Hi, I'd like you to design a small quadcopter with propeller guards for school programming lessons. Our buyer is an education dealer who packs them into class sets, about 200 aircraft a year. Pupils write their code in a browser and fly it over Wi-Fi, indoors, with no phone app. It has to hold itself level and know its height and heading. The teacher must be able to stop all the motors from the laptop.

Each one sits in a compartment of the class case, 180 x 180 mm and 45 mm high. Light means harmless and cheap to fly, so aim for 75 g, and never go over 100 g. I want about 5 minutes of hovering on a charge, and pupils should be able to swap batteries themselves. It also has to carry our add-on sensor modules, up to 5 g, which plug in underneath with an eight-way plug of 1 mm pitch. Firmware goes in through a standard USB-C cable (plug body up to 12.35 x 6.5 mm). Slow charging through the same cable is fine.

They will fly into walls and table legs. The guards must touch first, not the blades, and should take a knock of about 15 N. When a guard or a motor does go, the teacher should be able to change it at a desk without soldering. On money: parts and making should stay under 80 euros each, and I can't put more than about 1,000 euros into tooling for the whole thing. How and where it gets made is up to you.

# The design

## What the brief turns into

- **Lift.** I plan for 86 g plus the 5 g module, so each motor hovers with 91 / 4 = 23 g.
- **Energy.** I estimate 17.6 W in a hover. Five minutes takes 1.5 Wh, or 1.8 Wh if a fifth stays in the cell.
- **Hard landing.** I take 20 g on one foot: 0.091 kg x 196.2 m/s² = 17.9 N.
- **Wall.** 15 N on a guard, pointing at the motor.
- **Money.** Even one simple injection mould would use up the 1,000 euros, so nothing may need one.

## Where the grams and euros go

| Choice | Taken | Weighed against it | Why it loses |
|---|---|---|---|
| Frame | the circuit board itself, X-shaped | a printed X under a plain square board | as stiff as 1.6 mm FR4, ABS arms must be about 3.4 mm thick: some 8 g of frame, to save under 4 g of board |
| Drive | brushed coreless motors, propeller on the shaft | brushless motors | six switches a motor instead of one, 24 against 4 |
| Guards | four separate open rings | one hoop round the aircraft | one broken spoke scraps a 17 g print instead of a 4 g one |
| Plastic parts | printed ABS | moulded; printed PLA | moulds break the tooling limit; PLA is 19% denser, about 5 g more over some 27 g of prints |

The motors stand 62.5 mm from the centre, so neighbouring shafts are 88.4 mm apart. With 55 mm propellers the discs reach in to 35 mm from the centre and wash only the arms, the guards' spokes and the body's corners. The guard rings are 70.1 mm across. That gives a span of 158.5 mm and leaves 18 mm between rings.

## Motor, propeller and cell

The motor is an 8520: 8.5 x 20 mm, 3.7 V, with two bronze bushes. I estimate 27 g from a 55 mm propeller at 30,000 rpm. Thrust goes with speed squared, so 23 g needs about 27,500 rpm. The motor reaches 35,000 rpm at its rated 1.2 mN m, and hovering without the module takes an estimated 0.7 to 1 mN m. No gearing is needed.

Full throttle should lift about 140 g, or 130 g on a half-spent cell.

A 500 mAh cell holds 0.5 x 3.8 = 1.9 Wh. Four fifths of that at 17.6 W lasts 5.2 minutes. Four motors draw 8 to 10 A at full throttle, and the cell's 30C rating gives 15 A.

## A board that is also the airframe

The body is 55 mm square with arms 9.5 mm wide. Each arm has a 2.4 mm screw hole 17.5 mm from the motor axis. There the hard landing gives 17.9 x 17.5 = 313 N mm on a section of 7.1 x 1.6 mm (3.0 mm³), about 103 MPa. At the arm's root the lever is 24 mm but the section is whole, so the stress is about the same, even without help from tray and cover. FR4 bears several times that.

Each arm ends in an open ring with an 11 mm bore for a rubber grommet, which grips the motor and damps its vibration. The ring's 5.5 mm gap passes the empty grommet, pinched flat. With the 8.5 mm can inside, the grommet can't leave.

The radio module sits at the front with its antenna 5.7 mm beyond the board's edge. The USB socket is flush with the rear edge. The motor and battery sockets are underneath.

The software stop opens one MOSFET that feeds all four motors, so it works even if one motor's own switch has failed.

## Tray, cover and strap

The tray and cover clamp the board between them with four 2 x 9 mm screws from below; 4.8 mm of each screw is in the cover's boss. The cover nests in the tray's rim with 0.4 mm of play.

The cell lies under the board in an opening in the tray, with 0.3 mm of play a side. A 20 mm hook-and-loop strap passes through a loop on each side of the tray and presses the cell into a foam pad. Pupils can change a cell without tools. The strap also pulls down on the cover's 0.8 mm roof, so two struts and two ribs carry that pull to the board.

## Guards that double as feet

Each guard's hub is a collar round the lower 5 mm of the can, and its lower end is the foot. A landing goes from the hub into the grommet and the board. A warm collar may lose its grip, so a tongue lies in the tray's arm and keeps the guard from turning or dropping.

The ring's inner face is about 5 mm from the blade tips, the knobs at its ends 3.75 mm, and its outer face is 7.5 mm outside them. It is open over 46 degrees toward the body, where a wall can't reach first. Closing the four rings would add about 1 g.

The spokes are the compromise. A 15 N knock acts 26 mm above the spoke's knee. Even if the other two spokes took half, 7.5 x 26 = 195 N mm on a 2.5 x 3.1 mm section (3.8 mm³ with its rounded edges) would give 51 MPa, and printed ABS holds about 35. So each spoke is 2.5 x 6 mm from the knee right into the hub. One that bore it all would see 15 x 26 = 390 N mm on 14.6 mm³ there, 27 MPa. It thins toward the ring, and is worst where it is 3.2 mm deep, 9.5 mm below the ring's middle: 15 x 9.5 = 143 N mm on 4.1 mm³, 35 MPa. The only margin is what the other two spokes take. The depth costs about 2 g over twelve spokes; the aircraft is over its mass aim, but by estimate still under the 100 g limit. A harder knock still breaks a spoke, so the guard is quick to change. These sums leave out the hub's 1.8 mm wall, which the 15 N test must prove too.

## How each piece is made at 200 a year

| Piece | Count | Material | Process | What it asks of the shape |
|---|---|---|---|---|
| Frame board | 1 | FR4, four layers | etched, assembled in a panel, routed | panel rails, since an X has no edges for a conveyor |
| Tray | 1 | ABS | filament print, floor down | 45 degree slope under the lip, no supports |
| Cover | 1 | ABS | filament print, top down | everything rises from the roof |
| Guard | 4 | ABS | filament print, ring down, supported | bore reamed to size |
| Strap | 1 | hook-and-loop fabric | cut to length | none |
| Battery pad | 1 | self-adhesive foam | cut from sheet | flat outline |

Motors, propellers, grommets, cell, screws, radio module and connectors are bought.

## Leads and plugs

Each motor's two 0.8 mm leads leave through a slot in the hub and wind twice round the arm to take up their length. Side by side they need 1.65 mm, and the gap between grommet and cover is 2 mm. They then run under the tray to a 6.5 A plug; a stalled motor draws 5.4 A. The plug passes through the hub's bore, so a motor is changed without soldering.

The cell's 15 A plug is also the main switch.

## Assembly and repair

1. Assemble the board in its panel, break it out and fit the grommets.
2. Close tray and cover round the board with the four screws.
3. Slide each guard in along its arm. Pass the motor down through grommet and hub, plug first, to the hub's shoulder.
4. Wind and plug in the leads, then press on the propellers, the same hand on each diagonal.
5. Stick on the pad, lay in the cell, close the strap and plug in.

To change a guard: unplug the motor, unwind its leads, draw it up and slide the guard out.

## Check against the brief

- **Case, 180 x 180 x 45 mm:** met, 158.5 x 158.5 x 38 mm.
- **Mass:** the 75 g aim is missed. Board 18, motors 19.5, propellers 1, grommets 3, guards 17, cover 5, tray and screws 6, strap and pad 3, cell 13.5 make 86 g, and leads may add 2 g. Of the changes I ask for, the cell's shell adds some 3 g and its protection board 1 g. That makes 92 g, but partly by guess and without the larger cell, bumpers and thicker spokes asked for below, so the 100 g limit isn't shown to be met until all are drawn and an aircraft is weighed. Will the buyer accept up to 100 g, since I see no cheap way back to 75?
- **5 minutes of hovering:** just short by estimate, and to be tested. 5.2 minutes at 17.6 W, but 4.7 at 19.5 W, which is about what 92 g takes: 17.6 x (92 / 86)^1.5. Five minutes would then take 2.03 Wh, so the new pocket must hold a cell of at least 540 mAh, and more to carry what that cell, bumpers and thicker spokes add.
- **5 g module:** to be tested. On a half-spent cell, lift is 130 / 97 = 1.34 times the weight with those changes and the leads. The wash on the frame may take 8% of that, and the protection board's resistance some more. If too little is left to climb and steer with, motor or propeller must change. The tray has a 13 x 26 mm window for the eight-way plug, but its 1 mm pitch socket isn't in the model yet.
- **USB-C cable:** met, a 13.2 mm opening for the 12.35 mm plug, open above and below for its 6.5 mm height. Charging at 0.25 A takes two hours or more.
- **Wi-Fi flight, level, height, heading and motor stop:** to be tested. The board carries the radio module, two inertial units, a barometer, a compass and the motors' common MOSFET. Firmware and browser page aren't shown yet, and the firmware must stop the motors by itself if the link drops.
- **Guards touch first, not the blades:** met for walls. A table leg thinner than 18 mm can pass between two guards; it then hits the antenna, the tray or the USB socket, not the blades. For such legs the need is missed, so a bumper must bridge each gap unless the buyer rules them out. The blades stay open from above and below, so this is no finger guard. They can cut a pupil or injure an eye, so each class set must include safety glasses for all in the room, and a rule that nobody reaches for an aircraft before its motors are stopped. The model that follows has neither the cell's shell nor its protection board, and can't be released before both are in.
- **15 N knock:** to be tested. One spoke alone would reach 35 MPa, all that printed ABS holds, and the other two help it. But a wall straight ahead strikes between two spokes and bends them sideways, and printed layers can part below 35 MPa. Both must be worked out, and the spokes thickened to suit.
- **Guard or motor changed without soldering:** met, the plug is 8.1 mm from corner to corner and the hub's bore 8.47 mm.
- **Battery swap by pupils:** met as drawn, with one strap, one keyed plug and no tools. The shell and protection board must keep it so.
- **Tooling and 80 euros:** not costed. Printing, brushed motors and the board as frame serve both, but a priced list of parts, print hours and board tooling must settle it before release.

Other trade-offs:
- The pouch cell has only the strap beneath it, 4.5 mm above the floor, so a hard fall lands there. A crushed cell can burn, so a stiff printed shell, borne by the tray and proved in drop tests, must cover it, held on by the strap alone so that pupils can still swap cells. This need is missed: the shell's thickness, its seat on the tray and the strap's way under it have to be worked out.
- The cell has no protection board; two fuses and a voltage monitor on the board do that work, but only while it is plugged in. A loose cell can short and burn, so each must carry its own protection board, good for the cell's 15 A and briefly for the 22 A of four motors starting at once (4 x 5.4 A), and the tray's pocket must be lengthened to take it. This need is missed too: a board for those currents has to be found, and the pocket, shell and leads laid out round it.
- At full throttle on a nearly spent cell, a step-down converter would give the processor about 3.1 V, and it needs 3.0 V. A reset would drop the aircraft in flight, so the converter also steps up and holds 3.3 V.
- The strap covers about three quarters of each button window, so its edge must be pushed aside to press a button.

design.py (build123d, millimetres) builds the pieces and their assembly, and ends with product, the parts list, where each made piece names the folder of its shop programs. Its other words: bodies: what moves as one, the first standing still; joins: how the copies of a body hold; joints: a tree, each at 0 in the pose drawn; cables: drawn only; order: each copy with the way it comes from, and how far; show: about six seconds of the product at work; in_place: wound, tied or threaded where it sits; yearly: how many are made in a year; spec: the ratings, loads, sizes and flows of such a product; drives: what moves each axis; tools: tool points with their payload; balances: it walks, flies, swims or balances.

FILE: design.py
"""Classroom quadcopter: a circuit-board frame between a printed tray and cover, four coreless motors, four open-ring guards."""

import math

from build123d import *


# Layout: +x is the front (antenna); motors 1 to 4 are front left, front right, rear right, rear left
ARM = 62.5  # centre to motor axis
ARM_ANGLES = (45, -45, -135, 135)
SPIN = (-1, 1, -1, 1)  # 1 is anticlockwise from above
BLADE_ANGLES = (55, 36, 42, 52)
BODY_HALF = 29.25  # the cover's outline; tray and board are offsets of it
ARM_HALF = 6.5
ARM_BLEND = 9
ARM_END_R = 11.75  # cover and tray end on this circle round each motor
ON_FLOOR = (Align.CENTER, Align.CENTER, Align.MIN)
HANGING = (Align.CENTER, Align.CENTER, Align.MAX)
LEAD_IN = 0.4

# Frame board
BOARD_Z, BOARD_T = 15.6, 1.6
BOARD_TOP = BOARD_Z + BOARD_T
BOARD_INSET = 1.75
BOARD_HALF = BODY_HALF - BOARD_INSET
WAIST_L, WAIST_DEPTH = 22, 3.5  # both sides are cut back to save weight
EYE_D, EYE_BORE = 17.2, 11
EYE_GAP, EYE_GAP_ANGLE = 5.5, 58  # passes the empty grommet, pinched flat, and is 3 narrower than the can
FORK_ANGLE, FORK_REACH, FORK_W, FORK_NOTCH, FORK_DEPTH = -17, 11, 6, 2.2, 1.8
ROUTER_R = 0.6
SCREW_AT, SCREW_HOLE = 45, 2.4  # along each arm

# Tray
TRAY_Z, TRAY_TOP = 13, 18.6
TRAY_RIM, TRAY_PLAY, TRAY_EDGE_R = 2.5, 0.4, 0.8
TRAY_FLOOR, TRAY_WALL, TRAY_RIB, TRAY_LIP_H = 0.6, 1, 1.4, 1.2  # the rim is hollow under its lip
TRAY_HALF, TRAY_REACH = BODY_HALF + TRAY_RIM, 54
LOOP_W, LOOP_OUT, LOOP_TOP, LOOP_SLOT_W, LOOP_SLOT_OUT = 24, 37, 17.6, 21, 35
POST_D, POST_HOLE, SILL_L, SILL_SETBACK = 5, 2.6, 15.2, 0.3  # the board lies on these
CHEEK_L, CHEEK_H, CHEEK_PLAY = 4, 1.2, 0.15  # two cheeks at each arm's end pilot the board
PLUG_BAY, EXPANSION_WINDOW = (20.5, 0, 15, 27), (-18.6, 0, 13, 26)  # x, y, length, width
SOCKET_WINDOW, SOCKET_WINDOW_W = (26.2, 42), (8.8, 11)  # from and to along each arm, and the width there
WINDOW_R = 0.8

# Cover
COVER_Z, COVER_TOP = BOARD_TOP, 23.2
COVER_ROOF, COVER_WALL, COLLAR_DEPTH = 0.8, 1, 1.6  # collars stiffen the roof round its three large windows
COVER_RIB_Y, STRUT_D, STRUT_Y = 22, 2.4, 12.5  # two ribs and two struts pass the strap's pull from the roof to the board
BOSS_D, PILOT_D, PILOT_DEPTH, SCREW_L = 4.6, 1.7, 5.4, 9  # 4.8 of the screw is in the boss
MODULE_WINDOW_W, MODULE_WINDOW_FROM = 19.6, 7
USB_WINDOW_W, USB_WINDOW_FROM = 13.2, -17.5  # a USB Type-C plug's body is 12.35 x 6.5 at most; the rest is for the print and the screws' play
SENSOR_WINDOW = (15.3, -16.3, 12, 10)  # x, y, length, width
BUTTON_X, BUTTON_Y, BUTTON_WINDOW = -8.4, 19.4, (6.6, 7)
LAMPS = [(-18.7, -16.2, 2.2, 3), (-10.6, -7.5, 2.2, 3)]  # x, y and the size of each indicator's hole

# Guard
RING_R, RING_WALL, RING_Z, RING_H, RING_EDGE_R = 33.75, 2.6, 30.4, 5, 1
RING_OPENING = 46
RING_CORE, RING_VENT, RING_SOLID = (0.75, 3.4), 0.7, 10  # the ring is hollow, with vents underneath, and solid for so many degrees at each spoke and knob
KNOB_D, KNOB_Z, KNOB_H, KNOB_EDGE_R, KNOB_DOME_R = 5, 28.6, 7.4, 1.4, 2
SPOKE_W, SPOKE_Z, SPOKE_KNEE, SPOKE_ELBOW_Z, SPOKE_BEND_R, SPOKE_FLARE = 2.5, 6.6, 8.8, 27.6, 1.5, 4.4
SPOKE_AT_HUB, SPOKE_AT_KNEE, SPOKE_EDGE_R = 6, 6, 0.4  # its depth; at the ring it is as deep as wide
HUB_D, HUB_H, FOOT_R = 11.6, 14, 1.2
HUB_TIGHT, HUB_CAVITY = 0.03, 8  # a closed collar, reamed to a light push fit, with a shoulder that sets the motor's height
LEAD_SLOT_W, LEAD_SLOT_TOP = 2.2, 7.6  # the leads are laid in from the foot
PLUG_WAY_W, PLUG_WAY_ANGLE = 2.2, 45  # two grooves, clear of the spokes, carry the seat's bore on through the foot for the motor's plug
TONGUE_W, TONGUE_T, TONGUE_REACH, TONGUE_PLAY = 4.4, 1.2, 14, 0.2  # lies in the tray's arm, so that the guard can't turn or drop
TONGUE_ROOT, TONGUE_STEP_AT = 2.6, 8.8  # it passes under the grommet, then steps up over the tray's floor

# Grommet
GROMMET_D, GROMMET_H, GROMMET_RIM, GROMMET_CROWN_D = 19.5, 3.8, 1.1, 10
GROMMET_LIP_D, GROMMET_BORE, GROMMET_SWELL = 14, 8, 0.4  # the can swells its neck into the board's eye

# Motor: coreless 8520
CAN_D, CAN_L, CAN_TOP = 8.5, 20, 29
MOTOR_Z, HUB_BORE = CAN_TOP - CAN_L, CAN_D - HUB_TIGHT
SHAFT_D, SHAFT_OUT, COLLAR_D, COLLAR_H = 1, 6, 2, 0.5
CAN_WALL, TUBE_D, TUBE_Z, BUSH_D, BUSH_L, BUSH_PLAY = 0.35, 2.6, 4.6, 1.9, 2, 0.04
MAGNET_D, MAGNET_Z, MAGNET_L = 6, 5.2, 13.4
CUP_D, CUP_WALL, CUP_Z, CUP_L, CUP_DISC, COMMUTATOR_D, COMMUTATOR_Z = 7.4, 0.5, 3.6, 15, 0.9, 1.8, 1.4
CAP_H, CAP_FLOOR, CAP_WALL, BRUSH_T, BRUSH_H = 3, 1, 0.7, 0.15, 1

# Propeller: the stock 55 mm pair for a 1 mm shaft
PROP_Z, PROP_HUB_D, PROP_HUB_H = 31, 4.2, 7
PROP_BORE, PROP_BORE_DEPTH = 0.98, CAN_TOP + SHAFT_OUT - PROP_Z  # pushed home on the shaft's end
BLADE_Z, BLADE_RISE, BLADE_PITCH, BLADE_CAMBER, BLADE_EDGE = 3.3, 0.025, 25, 0.07, 0.15
BLADE_ROOT_R = 11  # inside this radius the twist eases off
BLADE_ROWS = [(1, 2.6, 1.1), (3, 3.6, 0.95), (5.5, 5.2, 0.75), (9, 6.6, 0.6), (13, 7.4, 0.5), (17, 7.6, 0.45), (21, 7.1, 0.4), (24, 6, 0.35), (26, 4.4, 0.3), (27, 2.8, 0.25), (27.5, 0.9, 0.2)]  # radius, chord in plan, thickness

# Radio module ESP32-S3-WROOM-1 and USB-C socket (USB Type-C receptacle: mouth 8.34 x 2.56)
MODULE_X, MODULE_L, MODULE_W, MODULE_T = 20.45, 25.5, 18, 0.8
MODULE_PITCH, MODULE_PADS, MODULE_LAST_PAD, MODULE_NOTCH_D = 1.27, 14, -11.25, 0.55
SHIELD_L, SHIELD_W, SHIELD_H, SHIELD_X, SHIELD_T = 17.6, 15.8, 2.3, -2.7, 0.2
USB_L, USB_W, USB_H, USB_R, USB_SHELL, USB_BACK = 7.3, 8.94, 3.16, 1.3, 0.3, 1.1
USB_X = USB_L / 2 - BOARD_HALF  # its mouth is flush with the board's edge, since the plug's body stops 0.45 before it
USB_TONGUE, USB_LEGS, USB_LEG_Y, USB_LEG_SLOT = (4.5, 6.69, 0.7), ((3.13, 1.7), (-1.05, 1.2)), 4.32, 0.6

# Plugs under the board: Molex Pico-Lock 2.0 for the motors, A30 for the cell, JST SH for add-on modules
SOCKET_AT, SOCKET_BACK, SOCKET_MOUTH, SOCKET_W, SOCKET_H, SOCKET_PITCH = 30, -3.4, 4.2, 7.95, 2, 2
SOCKET_WALL, SOCKET_DEPTH, SOCKET_KEY, PLUG_GRIP, PLUG_TIGHT = 0.3, 4.4, 0.8, 1.6, 0.04
A30_X, A30_Y, A30_W, A30_H, A30_FROM, A30_TO = 23.5, 12.4, 7, 4, 1.5, 8.5  # from its pins toward its mouth, which faces -y
A30_PITCH, A30_PIN, A30_PIN_HOLE = 3, 1, 1.3
A30_WALL, A30_DEPTH, A30_KEY, A30_GRIP = 0.5, 4.5, 1, 8  # the grip takes in the sleeve over the solder cups; a finger has 10 of room at each flank
EXPANSION = (-18.6, -9)

# Cell, pad and strap: the cell lies in a pocket of the tray, along the strap, which covers all of it
CELL_L, CELL_W, CELL_H, CELL_EDGE_R, CELL_PLAY = 45, 20, 7.5, 1.2, 0.3
PAD_T, PAD_SQUEEZE, PAD_L, PAD_W, PAD_R = 1, 0.3, 18, 42, 2  # the strap draws the cell into the foam
CELL_Z = BOARD_Z - PAD_T + PAD_SQUEEZE - CELL_H
STRAP_W, STRAP_T, STRAP_BEND_R, STRAP_BITE = 20, 1.5, 3, 0.1
STRAP_TURN_Z, STRAP_LAP = TRAY_Z - 2, 30  # where it turns in under the tray, and its lap under the cell

# Leads
LEAD_D, LEAD_WRAP_R = 0.8, 10.75  # AWG 26
POWER_LEAD_D = 1.6


def on_arm(angle, along, z=0.0):
    """A place on the arm at that angle: x points outward, y to its left."""
    return Rot(0, 0, angle) * Pos(along, 0, z)


def arms(along, z=0.0):
    return Locations(*[on_arm(angle, along, z) for angle in ARM_ANGLES])


def outline(grow):
    """The body and its four arms in plan, grown from the cover's outline."""
    with BuildSketch() as plan:
        Rectangle(2 * (BODY_HALF + grow), 2 * (BODY_HALF + grow))
        for angle in ARM_ANGLES[:2]:
            Rectangle(2 * (ARM + grow), 2 * (ARM_HALF + grow), rotation=angle)
        fillet([v for v in plan.vertices() if math.hypot(v.X, v.Y) < ARM - ARM_END_R], ARM_BLEND - grow)
    return plan.sketch


def windows(rows):
    """Rounded openings from rows of x, y, length and width."""
    with BuildSketch() as plan:
        for x, y, length, width in rows:
            with Locations((x, y)):
                RectangleRounded(length, width, WINDOW_R)
    return plan.sketch


def board_outline():
    with BuildSketch() as plan:
        add(outline(-BOARD_INSET))
        with PolarLocations(0, 2), Locations((0, -BOARD_HALF)):
            Trapezoid(WAIST_L + 2 * WAIST_DEPTH, WAIST_DEPTH, 45, align=(Align.CENTER, Align.MIN), mode=Mode.SUBTRACT)
        fillet([v for v in plan.vertices() if abs(v.X) < WAIST_L / 2 + 1], WAIST_DEPTH)
        with arms(ARM):
            Circle(EYE_D / 2)
            with Locations(Rot(0, 0, FORK_ANGLE)):
                Polygon((0, -FORK_W / 2 - 2), (FORK_REACH, -FORK_W / 2 + 0.4), (FORK_REACH, FORK_W / 2 - 0.4), (0, FORK_W / 2 + 2), align=None)
                with Locations((FORK_REACH, 0)):
                    SlotOverall(2 * FORK_DEPTH, FORK_NOTCH, mode=Mode.SUBTRACT)
            Circle(EYE_BORE / 2, mode=Mode.SUBTRACT)
            with Locations(Rot(0, 0, EYE_GAP_ANGLE)):
                Rectangle(EYE_D, EYE_GAP, align=(Align.MIN, Align.CENTER), mode=Mode.SUBTRACT)
        motors = [on_arm(angle, ARM).position for angle in ARM_ANGLES]
        fillet([v for v in plan.vertices() if any(abs((Vector(v) - m).length - EYE_D / 2) < 0.01 for m in motors)], ROUTER_R)
    return plan.sketch


def make_frame_board():
    with BuildPart() as board:
        extrude(board_outline(), BOARD_T)
        with BuildSketch():
            with arms(SCREW_AT):
                Circle(SCREW_HOLE / 2)
            with Locations((A30_X, A30_Y)), GridLocations(A30_PITCH, 0, 2, 1):
                Circle(A30_PIN_HOLE / 2)
            for x, length in USB_LEGS:
                with Locations((USB_X + x, 0)), GridLocations(0, 2 * USB_LEG_Y, 1, 2):
                    SlotOverall(length, USB_LEG_SLOT)
        extrude(amount=BOARD_T, mode=Mode.SUBTRACT)
    return board.part


def make_tray():
    height, seat = TRAY_TOP - TRAY_Z, BOARD_Z - TRAY_Z
    hollow, lip = TRAY_RIM - TRAY_WALL, TRAY_TOP - TRAY_Z - TRAY_LIP_H
    pocket = (CELL_W + 2 * CELL_PLAY, CELL_L + 2 * CELL_PLAY)
    with BuildSketch() as socket_window:
        flank = [(along, width / 2) for along, width in zip(SOCKET_WINDOW, SOCKET_WINDOW_W)]
        Polygon(*[(x, -y) for x, y in flank], *flank[::-1], align=None)
        fillet(socket_window.vertices(), WINDOW_R)
    with BuildPart() as cheek:
        Box(CHEEK_L, TRAY_WALL + LEAD_IN, seat + CHEEK_H, align=(Align.MAX, Align.CENTER, Align.MIN))
        chamfer(cheek.edges().filter_by(Axis.X).group_by(Axis.Z)[-1], LEAD_IN)
    with BuildPart() as tray:
        extrude(outline(TRAY_RIM), height)
        fillet(tray.edges().group_by(Axis.Z)[-1], TRAY_EDGE_R)
        # The room inside, which narrows at 45 degrees to the lip that takes the cover
        for z, grow in ((TRAY_FLOOR, hollow), (lip - hollow + TRAY_PLAY, hollow), (lip, TRAY_PLAY), (height - LEAD_IN, TRAY_PLAY), (height, TRAY_PLAY + LEAD_IN)):
            with BuildSketch(Plane.XY.offset(z)):
                add(outline(grow))
        loft(ruled=True, mode=Mode.SUBTRACT)
        # Strap loops
        with BuildSketch():
            with PolarLocations(0, 2), Locations((0, TRAY_HALF - TRAY_WALL + 0.1)):
                RectangleRounded(LOOP_W, LOOP_OUT - TRAY_HALF + TRAY_WALL - 0.1, WINDOW_R, align=(Align.CENTER, Align.MIN))
            with PolarLocations(0, 2), Locations((0, TRAY_HALF)):
                Rectangle(LOOP_SLOT_W, LOOP_SLOT_OUT - TRAY_HALF, align=(Align.CENTER, Align.MIN), mode=Mode.SUBTRACT)
        extrude(amount=LOOP_TOP - TRAY_Z)
        # The rim is closed at the arms' ends
        with BuildSketch():
            with arms(ARM):
                Circle(ARM_END_R + TRAY_WALL)
            add(outline(TRAY_RIM - TRAY_WALL / 2), mode=Mode.INTERSECT)
            add(outline(TRAY_PLAY + 0.1), mode=Mode.SUBTRACT)
        extrude(amount=lip)
        # The board lies on sills at the arms' ends, each with a gap for the guard's tongue, on the sill under the USB socket,
        # on posts round the screws, on the walls of the cell's pocket, and on ribs that tie the rim to the posts and to the pocket
        with BuildSketch():
            with arms(ARM):
                Circle(TONGUE_REACH + LEAD_IN)
                Rectangle(3 * TONGUE_REACH, TONGUE_W + 2 * TONGUE_PLAY, mode=Mode.SUBTRACT)
            with Locations((SILL_SETBACK + TRAY_WALL - BOARD_HALF, 0)):
                Rectangle(TRAY_HALF, SILL_L, align=(Align.MAX, Align.CENTER))
            with arms(SCREW_AT):
                Circle(POST_D / 2)
                Rectangle(TRAY_RIB, 2 * (ARM_HALF + TRAY_RIM))
            with Locations((pocket[0] / 2, 0)), GridLocations(0, PLUG_BAY[3] + TRAY_RIB, 1, 2):
                Rectangle(TRAY_HALF, TRAY_RIB, align=(Align.MIN, Align.CENTER))
            with GridLocations(pocket[0] + TRAY_WALL, 0, 2, 1):
                Rectangle(TRAY_WALL, 2 * TRAY_HALF)
            Rectangle(pocket[0], pocket[1] + 2 * TRAY_WALL)
            add(outline(TRAY_RIM - TRAY_WALL / 2), mode=Mode.INTERSECT)
        extrude(amount=seat)
        with arms(ARM - ARM_END_R + CHEEK_L / 2), GridLocations(0, 2 * (ARM_HALF - BOARD_INSET + CHEEK_PLAY) + TRAY_WALL + LEAD_IN, 1, 2):
            add(cheek.part)
        # Arm ends, gaps for antenna and USB plug, screw holes, the cell's pocket, and windows for the sockets
        with BuildSketch():
            with arms(ARM):
                Circle(ARM_END_R)
                Rectangle(2 * (ARM - TRAY_REACH), 2 * ARM_END_R)
            with Locations((A30_X, 0)):
                Rectangle(TRAY_HALF, MODULE_WINDOW_W, align=(Align.MIN, Align.CENTER))
            with Locations((SILL_SETBACK - BOARD_HALF, 0)):
                Rectangle(TRAY_HALF, USB_WINDOW_W, align=(Align.MAX, Align.CENTER))
            with arms(SCREW_AT):
                Circle(POST_HOLE / 2)
            with arms(0):
                add(socket_window.sketch)
            add(windows([(0, 0, *pocket), PLUG_BAY, EXPANSION_WINDOW]))
        extrude(amount=height, mode=Mode.SUBTRACT)
    return tray.part


def make_cover():
    height = COVER_TOP - COVER_Z
    large = [(MODULE_WINDOW_FROM + BODY_HALF / 2, 0, BODY_HALF, MODULE_WINDOW_W), (USB_WINDOW_FROM - BODY_HALF / 2, 0, BODY_HALF, USB_WINDOW_W), SENSOR_WINDOW]
    with BuildPart() as cover:
        extrude(outline(0), height)
        extrude(outline(-COVER_WALL), height - COVER_ROOF, mode=Mode.SUBTRACT)
        # Collars round the large windows
        with BuildSketch(Plane.XY.offset(height)):
            add(windows([(x, y, length + 2 * COVER_WALL, width + 2 * COVER_WALL) for x, y, length, width in large]))
            add(outline(-COVER_WALL / 2), mode=Mode.INTERSECT)
        extrude(amount=-COLLAR_DEPTH)
        # End walls, ribs, struts and bosses, which hold the board down
        with BuildSketch():
            with arms(ARM):
                Circle(ARM_END_R + COVER_WALL)
            with PolarLocations(0, 2), Locations((0, COVER_RIB_Y)):
                Rectangle(COVER_WALL, BODY_HALF, align=(Align.CENTER, Align.MIN))
            add(outline(-COVER_WALL / 2), mode=Mode.INTERSECT)
            with GridLocations(0, 2 * STRUT_Y, 1, 2):
                Circle(STRUT_D / 2)
            with arms(SCREW_AT):
                Circle(BOSS_D / 2)
        extrude(amount=height)
        with arms(SCREW_AT):
            Cylinder(PILOT_D / 2, PILOT_DEPTH, align=ON_FLOOR, mode=Mode.SUBTRACT)
            Cone(PILOT_D / 2 + LEAD_IN / 2, PILOT_D / 2, LEAD_IN, align=ON_FLOOR, mode=Mode.SUBTRACT)
        # Arm ends, and windows for the module, USB socket, barometer, buttons and indicators
        with BuildSketch():
            with arms(ARM):
                Circle(ARM_END_R)
            add(windows([*large, *LAMPS, *[(BUTTON_X, side * BUTTON_Y, *BUTTON_WINDOW) for side in (1, -1)]]))
        extrude(amount=height, mode=Mode.SUBTRACT)
    return cover.part


def make_guard():
    """Its opening faces -x, toward the body. The motor pins it in place. A hard knock breaks a spoke; with the motor drawn up, the guard slides out and is changed by hand."""
    first = RING_OPENING / 2 - 180
    slope = math.atan2(SPOKE_ELBOW_Z - SPOKE_Z, RING_R - SPOKE_KNEE)
    knee, elbow = math.tan(slope / 2), math.tan(math.pi / 4 - slope / 2)
    flank = lambda s: [(HUB_CAVITY / 2 - LEAD_IN, SPOKE_Z + s * SPOKE_AT_HUB / 2), (SPOKE_KNEE - s * knee * SPOKE_AT_KNEE / 2, SPOKE_Z + s * SPOKE_AT_KNEE / 2),
                       (RING_R - s * SPOKE_W / 2, SPOKE_ELBOW_Z + s * elbow * SPOKE_W / 2), (RING_R - s * SPOKE_W / 2, RING_Z + RING_H / 2)]
    with BuildPart() as spoke:
        with BuildSketch(Plane.XZ) as side:
            Polygon(*flank(-1), *flank(1)[::-1], align=None)
            fillet([v for v in side.vertices() if v.X > HUB_D / 2 and v.Y < RING_Z], SPOKE_BEND_R)
        extrude(amount=SPOKE_W / 2, both=True)
        fillet([e for face in spoke.faces().filter_by(Axis.Y) for e in face.edges() if e.center().X > HUB_BORE / 2 and e.center().Z < RING_Z + RING_H / 4], SPOKE_EDGE_R)
        # It flares into the ring
        for z, inward, width in ((SPOKE_ELBOW_Z - 0.6, 0.5, SPOKE_W - 0.1), (SPOKE_ELBOW_Z + 0.6, 0.1, SPOKE_W + 0.5), (RING_Z + RING_EDGE_R, 0.05, SPOKE_FLARE)):
            with BuildSketch(Plane.XY.offset(z)), Locations((RING_R - inward, 0)):
                RectangleRounded(SPOKE_W - 0.2, width, SPOKE_EDGE_R)
        loft(ruled=True)
    with BuildPart() as knob:
        Cylinder(KNOB_D / 2, KNOB_H, align=ON_FLOOR)
        fillet(knob.edges().sort_by(Axis.Z)[0], KNOB_EDGE_R)
        fillet(knob.edges().sort_by(Axis.Z)[-1], KNOB_DOME_R)
    with BuildPart() as tongue:
        root, under = HUB_D / 2 - 1, TRAY_Z + TRAY_FLOOR + TONGUE_PLAY
        over, step = under + TONGUE_T, TONGUE_STEP_AT + under + TONGUE_T - HUB_H
        with BuildSketch(Plane.XZ) as side:
            Polygon((root, HUB_H - TONGUE_ROOT), (step, under - TONGUE_T), (step + TONGUE_T, under), (TONGUE_REACH, under), (TONGUE_REACH, over), (step, over), (TONGUE_STEP_AT, HUB_H), (root, HUB_H), align=None)
        extrude(amount=TONGUE_W / 2, both=True)
        chamfer(tongue.faces().sort_by(Axis.X)[-1].edges(), LEAD_IN - 0.1)
    with BuildPart() as guard:
        Cylinder(HUB_D / 2, HUB_H, align=ON_FLOOR)
        fillet(guard.edges().sort_by(Axis.Z)[0], FOOT_R)
        with BuildSketch(Plane.XZ.rotated((0, 0, first))), Locations((RING_R, RING_Z + RING_H / 2)):
            RectangleRounded(RING_WALL, RING_H, RING_EDGE_R)
        revolve(axis=Axis.Z, revolution_arc=360 - RING_OPENING)
        with Locations(*[on_arm(angle, RING_R, KNOB_Z) for angle in (first, -first)]):
            add(knob.part)
        with PolarLocations(0, 3, -90, 270):
            add(spoke.part)
        add(tongue.part, rotation=(0, 0, 180))
        solid_at = (first, -90, 0, 90, -first)
        for start, end in zip(solid_at, solid_at[1:]):
            with BuildSketch(Plane.XZ.rotated((0, 0, start + RING_SOLID / 2))), Locations((RING_R, RING_Z + RING_H / 2)):
                Rectangle(*RING_CORE)
            revolve(axis=Axis.Z, revolution_arc=end - start - RING_SOLID, mode=Mode.SUBTRACT)
            with Locations(on_arm((start + end) / 2, RING_R, RING_Z)):
                Cylinder(RING_VENT / 2, RING_H / 2, align=ON_FLOOR, mode=Mode.SUBTRACT)
        # Seat for the can, with its shoulder; under it the open foot passes the motor's plug and leads, and air for the brushes
        bore, cavity = HUB_BORE / 2, HUB_CAVITY / 2
        with BuildSketch(Plane.XZ):
            Polygon((0, 0), (cavity, 0), (cavity, MOTOR_Z), (bore, MOTOR_Z), (bore, HUB_H - LEAD_IN), (bore + LEAD_IN, HUB_H), (0, HUB_H), align=None)
        revolve(axis=Axis.Z, mode=Mode.SUBTRACT)
        with BuildSketch():
            Circle(bore)
            Rectangle(HUB_D, PLUG_WAY_W, rotation=PLUG_WAY_ANGLE, mode=Mode.INTERSECT)
        extrude(amount=MOTOR_Z, mode=Mode.SUBTRACT)
        with BuildSketch(Plane.YZ):
            SlotOverall(2 * LEAD_SLOT_TOP, LEAD_SLOT_W, rotation=90)
        extrude(amount=-HUB_D, mode=Mode.SUBTRACT)
    return guard.part


def strap_path():
    """Corners (y, z) of the strap's middle: under the cell, through both loops, and lapped under its own start."""
    side, top, turn = TRAY_HALF + STRAP_T / 2, COVER_TOP + STRAP_T / 2, STRAP_TURN_Z
    under, edge = CELL_Z + STRAP_BITE - STRAP_T / 2, CELL_L / 2
    lap = under - STRAP_T - 0.02
    return [(edge - CELL_EDGE_R, under), (-edge, under), (-side, turn), (-side, top), (side, top), (side, turn), (edge, lap), (edge - CELL_EDGE_R - STRAP_LAP, lap)]


def make_strap():
    with BuildPart() as strap:
        with BuildLine(Plane.YZ) as path:
            FilletPolyline(*strap_path(), radius=STRAP_BEND_R)
        with BuildSketch(Plane(origin=(0, *strap_path()[0]), x_dir=(1, 0, 0), z_dir=(0, -1, 0))):
            Rectangle(STRAP_W, STRAP_T)
        sweep(path=path.line)
    return strap.part


def make_battery_pad():
    with BuildPart() as pad:
        with BuildSketch():
            RectangleRounded(PAD_L, PAD_W, PAD_R)
        extrude(amount=PAD_T)
    return pad.part


# Bought parts


def make_propeller(hand):
    """Hand 1 lifts when it turns anticlockwise."""
    spots = [k / 4 for k in range(-4, 5)]
    with BuildPart() as blade:
        for radius, chord, thick in BLADE_ROWS:
            slope = BLADE_PITCH / (2 * math.pi * math.hypot(radius, BLADE_ROOT_R))
            arch = [(1 - s * s) * (1 + 0.3 * hand * s) for s in spots]
            middle = [(s * chord / 2, BLADE_Z + BLADE_RISE * radius + chord * (hand * slope * s / 2 + BLADE_CAMBER * (a - 0.5))) for s, a in zip(spots, arch)]
            under, over = ([(y, z + side * (BLADE_EDGE + (thick - BLADE_EDGE) * a) / 2) for (y, z), a in zip(middle, arch)] for side in (-1, 1))
            with BuildSketch(Plane.YZ.offset(radius)):
                with BuildLine():
                    Line(over[0], under[0])
                    Spline(*under)
                    Line(under[-1], over[-1])
                    Spline(*over[::-1])
                make_face()
        loft()
    with BuildPart() as propeller:
        r, shoulder = PROP_HUB_D / 2, BLADE_Z + 1.3
        with BuildSketch(Plane.XZ):
            with BuildLine():
                Polyline((0, PROP_HUB_H), (0, PROP_BORE_DEPTH), (PROP_BORE / 2, PROP_BORE_DEPTH), (PROP_BORE / 2, LEAD_IN), (PROP_BORE / 2 + LEAD_IN / 2, 0), (r, 0), (r, shoulder))
                EllipticalCenterArc((0, shoulder), r, PROP_HUB_H - shoulder, start_angle=0, arc_size=90)
            make_face()
        revolve(axis=Axis.Z)
        with PolarLocations(0, 2):
            add(blade.part)
    return propeller.part


def make_propeller_cw():
    return make_propeller(-1)


def make_propeller_ccw():
    return make_propeller(1)


def make_grommet():
    """z = 0 is the board's underside."""
    bore, neck, lip, rim, top = GROMMET_BORE / 2, (EYE_BORE + GROMMET_SWELL) / 2, GROMMET_LIP_D / 2, GROMMET_D / 2, BOARD_T + GROMMET_H
    low, crown = HUB_H - BOARD_Z, GROMMET_CROWN_D / 2
    with BuildPart() as grommet:
        with BuildSketch(Plane.XZ) as section:
            with BuildLine():
                Polyline((crown, top), (bore + LEAD_IN, top), (bore, top - LEAD_IN), (bore, low), (HUB_D / 2, low), (lip, low / 3), (lip, 0), (neck, 0), (neck, BOARD_T), (rim - GROMMET_RIM, BOARD_T))
                CenterArc((rim - GROMMET_RIM, BOARD_T + GROMMET_RIM), GROMMET_RIM, -90, 90)
                EllipticalCenterArc((crown, BOARD_T + GROMMET_RIM), rim - crown, GROMMET_H - GROMMET_RIM, start_angle=0, arc_size=90)
            make_face()
        revolve(axis=Axis.Z)
    return grommet.part


def make_motor_can():
    with BuildPart() as can:
        Cylinder(CAN_D / 2, CAN_L, align=ON_FLOOR)
        fillet(can.edges().sort_by(Axis.Z)[-1], 0.5)
        Cylinder(CAN_D / 2 - CAN_WALL, CAN_L - 0.5, align=ON_FLOOR, mode=Mode.SUBTRACT)
        with Locations((0, 0, TUBE_Z)):
            Cylinder(TUBE_D / 2, CAN_L - TUBE_Z, align=ON_FLOOR)
            Cylinder(BUSH_D / 2, CAN_L, align=ON_FLOOR, mode=Mode.SUBTRACT)
    return can.part


def make_sleeve(outer, bore, length):
    with BuildPart() as sleeve:
        Cylinder(outer / 2, length, align=ON_FLOOR)
        Hole(bore / 2)
    return sleeve.part


def make_motor_magnet():
    return make_sleeve(MAGNET_D, TUBE_D, MAGNET_L)


def make_motor_bush():
    return make_sleeve(BUSH_D, SHAFT_D + BUSH_PLAY, BUSH_L)


def make_motor_end_cap():
    inside = CAN_D / 2 - CAN_WALL
    with BuildPart() as cap:
        Cylinder(inside, CAP_H, align=ON_FLOOR)
        with Locations((0, 0, CAP_FLOOR)):
            Cylinder(inside - CAP_WALL, CAP_H, align=ON_FLOOR, mode=Mode.SUBTRACT)
        # Two brushes, one on each side of the commutator
        with PolarLocations(COMMUTATOR_D / 2 + BRUSH_T / 2, 2), Locations((0, -1, CAP_H - BRUSH_H)):
            Box(BRUSH_T, inside + 0.5, BRUSH_H, align=(Align.CENTER, Align.MIN, Align.MIN))
    return cap.part


def make_motor_winding():
    return make_sleeve(CUP_D, CUP_D - 2 * CUP_WALL, CUP_L)


def make_motor_rotor():
    """Shaft, commutator, the disc that carries the winding, and the collar that takes a blow on the shaft."""
    with BuildPart() as rotor:
        with Locations((0, 0, CUP_Z)):
            Cylinder(CUP_D / 2 - CUP_WALL, CUP_DISC, align=ON_FLOOR)
        with Locations((0, 0, COMMUTATOR_Z)):
            Cylinder(COMMUTATOR_D / 2, CUP_Z - COMMUTATOR_Z, align=ON_FLOOR)
            Cylinder(SHAFT_D / 2, CAN_L + SHAFT_OUT - COMMUTATOR_Z, align=ON_FLOOR)
        chamfer(rotor.edges().sort_by(Axis.Z)[-1], 0.15)
        with Locations((0, 0, CAN_L + BUSH_PLAY)):
            Cylinder(COLLAR_D / 2, COLLAR_H, align=ON_FLOOR)
    return rotor.part


def make_radio_module():
    with BuildPart() as module:
        with BuildSketch():
            Rectangle(MODULE_L, MODULE_W)
            with Locations((MODULE_LAST_PAD + MODULE_PITCH * (MODULE_PADS - 1) / 2, 0)), GridLocations(MODULE_PITCH, MODULE_W, MODULE_PADS, 2):
                Circle(MODULE_NOTCH_D / 2, mode=Mode.SUBTRACT)
            with Locations((-MODULE_L / 2, 0)), GridLocations(0, MODULE_PITCH, 1, MODULE_PADS - 2):
                Circle(MODULE_NOTCH_D / 2, mode=Mode.SUBTRACT)
        extrude(amount=MODULE_T)
    return module.part


def make_radio_shield():
    with BuildPart() as shield:
        Box(SHIELD_L, SHIELD_W, SHIELD_H, align=ON_FLOOR)
        fillet(shield.edges().filter_by(Axis.Z) + shield.edges().group_by(Axis.Z)[-1], 0.3)
        Box(SHIELD_L - 2 * SHIELD_T, SHIELD_W - 2 * SHIELD_T, SHIELD_H - SHIELD_T, align=ON_FLOOR, mode=Mode.SUBTRACT)
        with Locations((1.5 - SHIELD_L / 2, SHIELD_W / 2 - 2, SHIELD_H)):
            Hole(0.3)
    return shield.part


def make_usb_shell():
    """Its mouth faces -x."""
    with BuildPart() as shell:
        with BuildSketch(Plane.YZ), Locations((0, USB_H / 2)):
            RectangleRounded(USB_W, USB_H, USB_R)
            RectangleRounded(USB_W - 2 * USB_SHELL, USB_H - 2 * USB_SHELL, USB_R - USB_SHELL, mode=Mode.SUBTRACT)
        extrude(amount=USB_L / 2, both=True)
        for x, length in USB_LEGS:
            with Locations((x, 0, USB_H / 2)), GridLocations(0, 2 * USB_LEG_Y, 1, 2):
                Box(length - USB_LEG_SLOT, USB_SHELL, USB_H / 2 + 1, align=HANGING)
        # Notches where the shell is folded over the insulator, and two stop lances
        with Locations((USB_L / 2, 0, USB_H)), GridLocations(0, 3.4, 1, 2):
            Box(2 * USB_BACK, 1.4, 2 * USB_SHELL, mode=Mode.SUBTRACT)
            with Locations((-2.4, 0)):
                Box(0.4, 0.9, 2 * USB_SHELL, mode=Mode.SUBTRACT)
    return shell.part


def make_usb_tongue():
    with BuildPart() as tongue:
        with BuildSketch(Plane.YZ.offset(USB_L / 2)), Locations((0, USB_H / 2)):
            RectangleRounded(USB_W - 2 * USB_SHELL, USB_H - 2 * USB_SHELL, USB_R - USB_SHELL)
        extrude(amount=-USB_BACK)
        with Locations((USB_L / 2 - USB_BACK, 0, USB_H / 2)):
            Box(*USB_TONGUE, align=(Align.MAX, Align.CENTER, Align.CENTER))
    return tongue.part


def keyed_section(width, height, key):
    """Two corners are cut off, so that a plug goes in one way only."""
    with BuildSketch() as section:
        Rectangle(width, height)
        chamfer(section.vertices().group_by(Axis.Y)[0], key)
    return section.sketch


def make_motor_socket():
    """It hangs from z = 0, the board's underside; its mouth faces +x."""
    with BuildPart() as socket:
        with Locations((SOCKET_BACK, 0, 0)):
            Box(SOCKET_MOUTH - SOCKET_BACK, SOCKET_W, SOCKET_H, align=(Align.MIN, Align.CENTER, Align.MAX))
            with GridLocations(0, SOCKET_PITCH, 1, 2):
                Box(1, 0.7, SOCKET_WALL, align=HANGING)
        with BuildSketch(Plane.YZ.offset(SOCKET_MOUTH)), Locations((0, -SOCKET_H / 2)):
            add(keyed_section(SOCKET_W - 2 * SOCKET_KEY, SOCKET_H - 2 * SOCKET_WALL, SOCKET_KEY))
        extrude(amount=-SOCKET_DEPTH, mode=Mode.SUBTRACT)
    return socket.part


def make_motor_plug():
    with BuildPart() as plug:
        with BuildSketch(Plane.YZ.offset(SOCKET_MOUTH)), Locations((0, -SOCKET_H / 2)):
            add(keyed_section(SOCKET_W - 2 * SOCKET_KEY + PLUG_TIGHT, SOCKET_H - 2 * SOCKET_WALL + PLUG_TIGHT, SOCKET_KEY))
        extrude(amount=-SOCKET_DEPTH)
        with Locations((SOCKET_MOUTH, 0, -SOCKET_H / 2)):
            Box(PLUG_GRIP, SOCKET_W, SOCKET_H - SOCKET_WALL, align=(Align.MIN, Align.CENTER, Align.CENTER))
    return plug.part


def a30_section(inset):
    return keyed_section(A30_W - 2 * inset, A30_H - 2 * inset, A30_KEY - inset / 2)


def make_battery_socket():
    """It hangs from z = 0, the board's underside; its pins stand at y = 0."""
    with BuildPart() as socket:
        for y, inset, depth, mode in ((A30_FROM, 0, A30_TO - A30_FROM, Mode.ADD), (A30_TO, A30_WALL, -A30_DEPTH, Mode.SUBTRACT)):
            with BuildSketch(Plane.XZ.offset(y)), Locations((0, -A30_H / 2)):
                add(a30_section(inset))
            extrude(amount=depth, mode=mode)
        with Locations((0, 0, -A30_H / 2)), GridLocations(A30_PITCH, 0, 2, 1):
            Cylinder(A30_PIN / 2, A30_H / 2 + BOARD_T + 1, align=ON_FLOOR)
            with Locations((0, A30_PIN / 2 + 0.1)):
                Box(A30_PIN + 0.2, A30_FROM + A30_PIN, A30_PIN, align=(Align.CENTER, Align.MAX, Align.CENTER))
    return socket.part


def make_battery_plug():
    with BuildPart() as plug:
        for inset, depth in ((A30_WALL - PLUG_TIGHT / 2, -A30_DEPTH), (0.1, A30_GRIP)):
            with BuildSketch(Plane.XZ.offset(A30_TO)), Locations((0, -A30_H / 2)):
                add(a30_section(inset))
            extrude(amount=depth)
    return plug.part


def make_battery():
    with BuildPart() as cell:
        Box(CELL_W, CELL_L, CELL_H, align=ON_FLOOR)
        fillet(cell.edges(), CELL_EDGE_R)
    return cell.part


def make_screw():
    """Pan-head thread-forming screw; the plastic's grip on the thread locks it."""
    with BuildPart() as screw:
        with BuildSketch(Plane.XZ):
            Polygon((0, -SCREW_L), (0.2, -SCREW_L), (1, 1.6 - SCREW_L), (1, 0), (1.9, 0), (1.9, 0.96), (1.3, 1.66), (0, 1.66), align=None)
        revolve(axis=Axis.Z)
        with Locations((0, 0, 1.66)), PolarLocations(0, 2, 0, 180):
            Box(2, 0.45, 0.9, align=HANGING, mode=Mode.SUBTRACT)
    return screw.part


def rotor_place(k):
    return Pos(on_arm(ARM_ANGLES[k], ARM, PROP_Z).position) * Rot(0, 0, BLADE_ANGLES[k])


def motor_lead(angle, finish, pin):
    """Out of the hub's slot, twice round the arm to take up its length, then along the tray and under it into pole 1 or 2 of its plug."""
    side = 1 if abs(angle) > 90 else -1
    wire = -side if pin == 1 else side
    plug, pole, step = SOCKET_AT + SOCKET_MOUTH + PLUG_GRIP, wire * SOCKET_PITCH / 2, wire * (LEAD_D + 0.05) / 2
    gap = lambda across, z: (ARM - math.sqrt((LEAD_WRAP_R + step) ** 2 - across**2), across, z)
    up, down, over, under, inward = (0, 0, 1), (0, 0, -1), (0, 1, 0), (0, -1, 0), (-1, 0, 0)
    way = [((ARM, step, MOTOR_Z), down), ((ARM - 3, step, 6), inward), ((ARM - 5.5, step, 6), inward),
           (gap(-6.2, 14), up), (gap(-6.2, 17.5), up), (gap(0, 21.4), over), (gap(7.4, 17.5), down), (gap(7.4, 16.5), down), (gap(0, 12), under),
           (gap(-7.6, 16), up), (gap(-7.6, 18.5), up), (gap(-1, 22.8), over),
           ((ARM - ARM_END_R + 2.8 + step, 8, 20.4), (-0.3, 1, -0.5)), ((SCREW_AT, 11.6 + step, 16), (-1, 0, -0.4)),
           ((plug + 0.7, 9 + step, 11), (-0.3, -0.8, -0.6)), ((plug + 1, 3 - pole, 8.2 - step), (0.6, -0.8, 0)),
           ((plug + 4.5, -pole, 11), up), ((plug, -pole, BOARD_Z - SOCKET_H / 2), inward)]
    turned = lambda along, across, z: list(Vector(along, side * across, z).rotate(Axis.Z, angle))
    return {"d": LEAD_D, "finish": finish, "through": [["frame", turned(*point), turned(*heading)] for point, heading in way]}


def battery_lead(finish, wire):
    """From the cell's right end, out under the strap's front edge and round to its plug. wire is 1 for the outer lead, -1 for the inner."""
    step, z, bend = wire * (POWER_LEAD_D + 0.1) / 2, CELL_Z + CELL_H / 2, 3.6 * POWER_LEAD_D
    x, back = A30_X + wire * A30_PITCH / 2, A30_Y - A30_TO - A30_GRIP
    way = [((CELL_W / 2 - bend - step, -CELL_L / 2, z), (0, -1, 0)), ((CELL_W / 2, -CELL_L / 2 - bend - step, z + 0.4), (1, 0, 0)),
           ((x, back - 12, z - 0.5), (0, 1, 0.1)), ((x, back, BOARD_Z - A30_H / 2), (0, 1, 0))]
    return {"d": POWER_LEAD_D, "finish": finish, "through": [["frame", list(point), list(heading)] for point, heading in way]}

if __name__ == "__main__":
    guard, grommet, screw = make_guard(), make_grommet(), make_screw()
    can, magnet, bush, cap, rotor = make_motor_can(), make_motor_magnet(), make_motor_bush(), make_motor_end_cap(), make_motor_rotor()
    winding, socket, plug, cw, ccw = make_motor_winding(), make_motor_socket(), make_motor_plug(), make_propeller_cw(), make_propeller_ccw()
    assembly = Compound(children=[
        Pos(0, 0, BOARD_Z) * make_frame_board(),  # Frame board-1
        Pos(0, 0, TRAY_Z) * make_tray(),  # Tray-1
        Pos(0, 0, COVER_Z) * make_cover(),  # Cover-1
        *[on_arm(a, SCREW_AT, TRAY_Z) * Rot(180, 0, 0) * screw for a in ARM_ANGLES],  # Screw
        Pos(MODULE_X, 0, BOARD_TOP) * make_radio_module(),  # Radio module-1
        Pos(MODULE_X + SHIELD_X, 0, BOARD_TOP + MODULE_T) * make_radio_shield(),  # Radio shield-1
        Pos(USB_X, 0, BOARD_TOP) * make_usb_shell(),  # USB socket-1
        Pos(USB_X, 0, BOARD_TOP) * make_usb_tongue(),  # USB tongue-1
        *[on_arm(a, SOCKET_AT, BOARD_Z) * socket for a in ARM_ANGLES],  # Motor socket
        *[on_arm(a, SOCKET_AT, BOARD_Z) * plug for a in ARM_ANGLES],  # Motor plug
        *[on_arm(a, ARM, BOARD_Z) * grommet for a in ARM_ANGLES],  # Grommet
        *[on_arm(a, ARM, MOTOR_Z) * can for a in ARM_ANGLES],  # Motor can
        *[on_arm(a, ARM, MOTOR_Z) * cap for a in ARM_ANGLES],  # Motor end cap
        *[on_arm(a, ARM, MOTOR_Z + MAGNET_Z) * magnet for a in ARM_ANGLES],  # Motor magnet
        *[on_arm(a, ARM, MOTOR_Z + z) * bush for z in (TUBE_Z, CAN_L - BUSH_L) for a in ARM_ANGLES],  # Motor bush
        *[on_arm(a, ARM, MOTOR_Z) * rotor for a in ARM_ANGLES],  # Motor rotor
        *[on_arm(a, ARM, MOTOR_Z + CUP_Z) * winding for a in ARM_ANGLES],  # Motor winding
        *[on_arm(a, ARM) * guard for a in ARM_ANGLES],  # Guard
        rotor_place(0) * cw,  # Red propeller CW-1
        rotor_place(1) * ccw,  # Red propeller CCW-1
        rotor_place(2) * cw,  # Black propeller CW-1
        rotor_place(3) * ccw,  # Black propeller CCW-1
        Pos(A30_X, A30_Y, BOARD_Z) * make_battery_socket(),  # Battery socket-1
        Pos(A30_X, A30_Y, BOARD_Z) * make_battery_plug(),  # Battery plug-1
        Pos(0, 0, BOARD_Z - PAD_T) * make_battery_pad(),  # Battery pad-1
        Pos(0, 0, CELL_Z) * make_battery(),  # Battery-1
        Location() * make_strap(),  # Strap-1
    ])

FOUR = (1, 2, 3, 4)
PROPELLERS = ("Red propeller CW-1", "Red propeller CCW-1", "Black propeller CW-1", "Black propeller CCW-1")
MOTOR = "coreless DC motor 8520, 3.7 V 2 A, 1 mm shaft"
RADIO = "Wi-Fi module ESP32-S3-WROOM-1, 3.3 V"
USB = "USB-C socket HRO TYPE-C-31-M-12"
UP, DOWN = [0, 0, 1], [0, 0, -1]


def each(piece):
    return [f"{piece}-{n}" for n in FOUR]


def spin(turns):
    return {f"motor {n}": 360 * t * hand for n, t, hand in zip(FOUR, turns, SPIN)}


product = {
    "name": "Classroom quadcopter with propeller guards",
    "yearly": 200,
    "pieces": {
        "Frame board": {"folder": "frame_board", "material": "FR4", "finish": "#17703c plastic"},
        "Tray": {"folder": "tray", "material": "ABS", "finish": "black plastic"},
        "Cover": {"folder": "cover", "material": "ABS", "finish": "black plastic"},
        "Guard": {"folder": "guard", "material": "ABS", "finish": "black plastic"},
        "Red propeller CW": {"bought": "propeller 55 mm, two blades, clockwise, for a 1 mm shaft, red", "material": "PP", "finish": "#f0441e plastic", "grams": 0.25},
        "Black propeller CW": {"bought": "propeller 55 mm, two blades, clockwise, for a 1 mm shaft, black", "material": "PP", "finish": "black plastic", "grams": 0.25},
        "Red propeller CCW": {"bought": "propeller 55 mm, two blades, anticlockwise, for a 1 mm shaft, red", "material": "PP", "finish": "#f0441e plastic", "grams": 0.25},
        "Black propeller CCW": {"bought": "propeller 55 mm, two blades, anticlockwise, for a 1 mm shaft, black", "material": "PP", "finish": "black plastic", "grams": 0.25},
        "Strap": {"folder": "strap", "material": "fabric", "finish": "black fabric"},  # back-to-back hook-and-loop tape
        "Battery pad": {"folder": "battery_pad", "material": "foam", "finish": "black foam"},  # self-adhesive
        "Screw": {"bought": f"TAPPING 2x{SCREW_L}"},
        "Grommet": {"bought": "rubber grommet, 8 mm bore for an 11 mm hole", "material": "rubber", "finish": "black rubber", "grams": 0.8},
        "Motor can": {"bought": MOTOR, "material": "steel DC01", "finish": "nickel", "grams": 1.6},
        "Motor magnet": {"bought": MOTOR, "material": "neodymium", "finish": "nickel", "grams": 2.2},
        "Motor bush": {"bought": MOTOR, "material": "sintered bronze", "finish": "bronze", "grams": 0.03},
        "Motor end cap": {"bought": MOTOR, "material": "PA6", "finish": "black plastic", "grams": 0.1},
        "Motor rotor": {"bought": MOTOR, "material": "stainless steel 420", "finish": "steel", "grams": 0.2},
        "Motor winding": {"bought": MOTOR, "material": "copper", "finish": "copper", "grams": 0.7},
        "Radio module": {"bought": RADIO, "material": "FR4", "finish": "#1c2024 plastic", "grams": 1.6},
        "Radio shield": {"bought": RADIO, "material": "nickel silver", "finish": "nickel", "grams": 0.7},
        "USB socket": {"bought": USB, "material": "stainless steel 304", "finish": "stainless steel", "grams": 0.45},
        "USB tongue": {"bought": USB, "material": "PA6", "finish": "black plastic", "grams": 0.15},
        "Motor socket": {"bought": "Molex Pico-Lock 2.0 header 205338-0002, 6.5 A", "material": "PA6", "finish": "black plastic", "grams": 0.15},
        "Motor plug": {"bought": "Molex Pico-Lock 2.0 plug 205341-0202, 6.5 A", "material": "PA6", "finish": "black plastic", "grams": 0.08},
        "Battery socket": {"bought": "A30 right-angle connector, 15 A, 30 A in bursts", "material": "PA6", "finish": "black plastic", "grams": 0.4},
        "Battery plug": {"bought": "A30 plug, 15 A, 30 A in bursts", "material": "PA6", "finish": "black plastic", "grams": 0.4},
        "Battery": {"bought": "LiPo flight battery 752045, 1S 3.8 V 500 mAh, 30C, 60C in bursts", "finish": "aluminium", "grams": 13},
    },
    "bodies": {"frame": ["Frame board-1"], **{f"rotor {n}": [f"Motor rotor-{n}", f"Motor winding-{n}", blades] for n, blades in zip(FOUR, PROPELLERS)}},
    "joins": [
        *[[part, "Frame board-1", "solder"] for part in ("Radio module-1", "USB socket-1", "Battery socket-1", *each("Motor socket"))],
        *[[f"Grommet-{n}", "Frame board-1", "press"] for n in FOUR],  # its groove also catches the board on both faces
        *[[f"Motor can-{n}", f"Grommet-{n}", "press"] for n in FOUR],
        *[[f"Guard-{n}", f"Motor can-{n}", "press"] for n in FOUR],
        *[[f"Motor plug-{n}", f"Motor socket-{n}", "press"] for n in FOUR],  # plugged in, and held by its contacts and friction lock
        *[[blades, f"Motor rotor-{n}", "press"] for n, blades in zip(FOUR, PROPELLERS)],
        ["Battery plug-1", "Battery socket-1", "press"],  # plugged in, and held by its sprung pins
        ["Battery pad-1", "Frame board-1", "glue"],
        ["Strap-1", "Tray-1", "tie"],  # threaded through both loops, and closed by its own hooks on its lap
        ["Battery-1", "Strap-1", "rests"],  # the strap clamps the cell against the pad, in any attitude
    ],
    "joints": [{"name": f"motor {n}", "type": "hinge", "on": "frame", "moves": f"rotor {n}", "at": list(on_arm(a, ARM, CAN_TOP).position), "axis": UP} for n, a in zip(FOUR, ARM_ANGLES)],
    # 0.64 mN m an ampere, less friction: 1.2 mN m and 35,000 rpm at 2 A and 3.7 V, 3.4 mN m stalled. Hovering takes 0.7 to 1 mN m at about 27,000 rpm.
    # Full throttle lifts about 140 g, 1.6 times the 86 g that it weighs; on a half-spent cell, 130 g.
    "drives": [{"joint": f"motor {n}", "by": [f"Motor can-{n}", f"Motor rotor-{n}"], "rated": 0.0012, "peak": 0.0034, "speed": 210000, "brake": False} for n in FOUR],
    "tools": [{"on": "Tray-1", "at": [*EXPANSION, TRAY_Z], "payload_kg": 0.005}],  # an add-on module under the tray, plugged into J7
    "balances": True,
    # Rails. CELL: 3.8 V, 15 A, 30 A in bursts, by the red and black leads and the A30 plug, which is the main switch.
    #   VPWR: CELL through the 15 A fuse F1. VMOT: VPWR through the arming MOSFET Q6, which closes softly, 8 to 10 A at full throttle;
    #   the software stop or the reset button opens Q6 and so cuts all drives. VBAT: CELL through the 1.5 A fuse F2, for logic and charger.
    #   VBUS: USB, 5 V 0.5 A, for bench power and the 0.25 A charger U7. +3V3: 0.5 A from VBUS or VBAT, by the converter U6, which steps up or down and
    #   holds 3.3 V on a sagging cell. A step-down one would fall to 3.1 V on a nearly spent cell, against the 3.0 V that the processor needs.
    #   The processor reads the cell and eases the throttle to keep it over 3.2 V; at 2.63 V the monitor U8 shuts off U6, and with it Q6.
    # Motors 1 to 4: 2 to 2.5 A each, 5.4 A stalled, from VMOT through the 6.5 A sockets J3 to J6 and low-side MOSFETs Q1 to Q4. No brakes or encoders.
    #   The processor reads each motor's shunt, R24 to R27, through an amplifier, U10 to U13, at 0.4 V an ampere, and opens its MOSFET after 20 ms over 3 A.
    #   All four sockets have plus on pole 1. An anticlockwise motor's plug has the white lead there, a clockwise motor's the black one.
    # USB data: from the socket J2 over the TVS array U9 to the processor.
    # Two inertial units, barometer and compass: on the board, on +3V3 and the I2C bus, which also reaches the expansion socket J7.
    "cables": [
        *[motor_lead(a, finish, pin) for a, hand in zip(ARM_ANGLES, SPIN) for pin, finish in enumerate(("white plastic", "black plastic")[::hand], 1)],
        battery_lead("red rubber", -1),
        battery_lead("black rubber", 1),
    ],
    "order": [
        {"put": ["Frame board-1"]},
        {"put": ["Radio module-1", "Radio shield-1"], "from": UP, "travel": 10},
        {"put": ["USB socket-1", "USB tongue-1"], "from": UP, "travel": 10},
        {"put": ["Battery socket-1", *each("Motor socket")], "from": DOWN, "travel": 10},
        *[{"put": [grommet], "from": list(on_arm(a + EYE_GAP_ANGLE, 1).position), "travel": 20} for grommet, a in zip(each("Grommet"), ARM_ANGLES)],
        {"put": ["Tray-1"], "from": DOWN, "travel": 15},
        {"put": ["Cover-1"], "from": UP, "travel": 15},
        {"put": each("Screw"), "from": DOWN, "travel": 12},
        # Each guard slides in along its arm; its motor follows, plug first, and is pushed down to the hub's shoulder
        *[step for n, a in zip(FOUR, ARM_ANGLES) for step in (
            {"put": [f"Guard-{n}"], "path": [list(on_arm(a, TONGUE_REACH - ARM_END_R + 0.5).position), [0, 0, -2], list(on_arm(a, ARM).position)]},
            {"put": [f"Motor can-{n}", f"Motor end cap-{n}", f"Motor magnet-{n}", f"Motor bush-{n}", f"Motor bush-{n + 4}", f"Motor rotor-{n}", f"Motor winding-{n}"], "from": UP, "travel": 20},
            {"put": [f"Motor plug-{n}"], "path": [list(on_arm(a, SOCKET_DEPTH + 0.3).position), [0, 0, -15]]})],
        {"put": list(PROPELLERS), "from": UP, "travel": 10},
        {"put": ["Battery pad-1"], "from": DOWN, "travel": 15},
        {"put": ["Battery-1"], "from": DOWN, "travel": 15},
        {"put": ["Strap-1"], "in_place": "wound"},
        {"put": ["Battery plug-1"], "path": [[0, -A30_DEPTH - 0.3, 0], [0, 0, -20]]},
    ],
    "show": [
        {"move": spin((1, 1, 1, 1)), "seconds": 1.5},
        {"move": spin((6, 6, 6, 6)), "seconds": 2, "steady": True},
        {"move": spin((11, 9, 11, 9)), "seconds": 1.5, "steady": True},
        {"move": spin((14, 12, 16, 14)), "seconds": 1.5, "steady": True},
    ],
    "spec": {"grams": 75, "size": [158.5, 158.5, 38], "volts": 3.8, "watts": 17.6, "run_hours": 0.086},
}
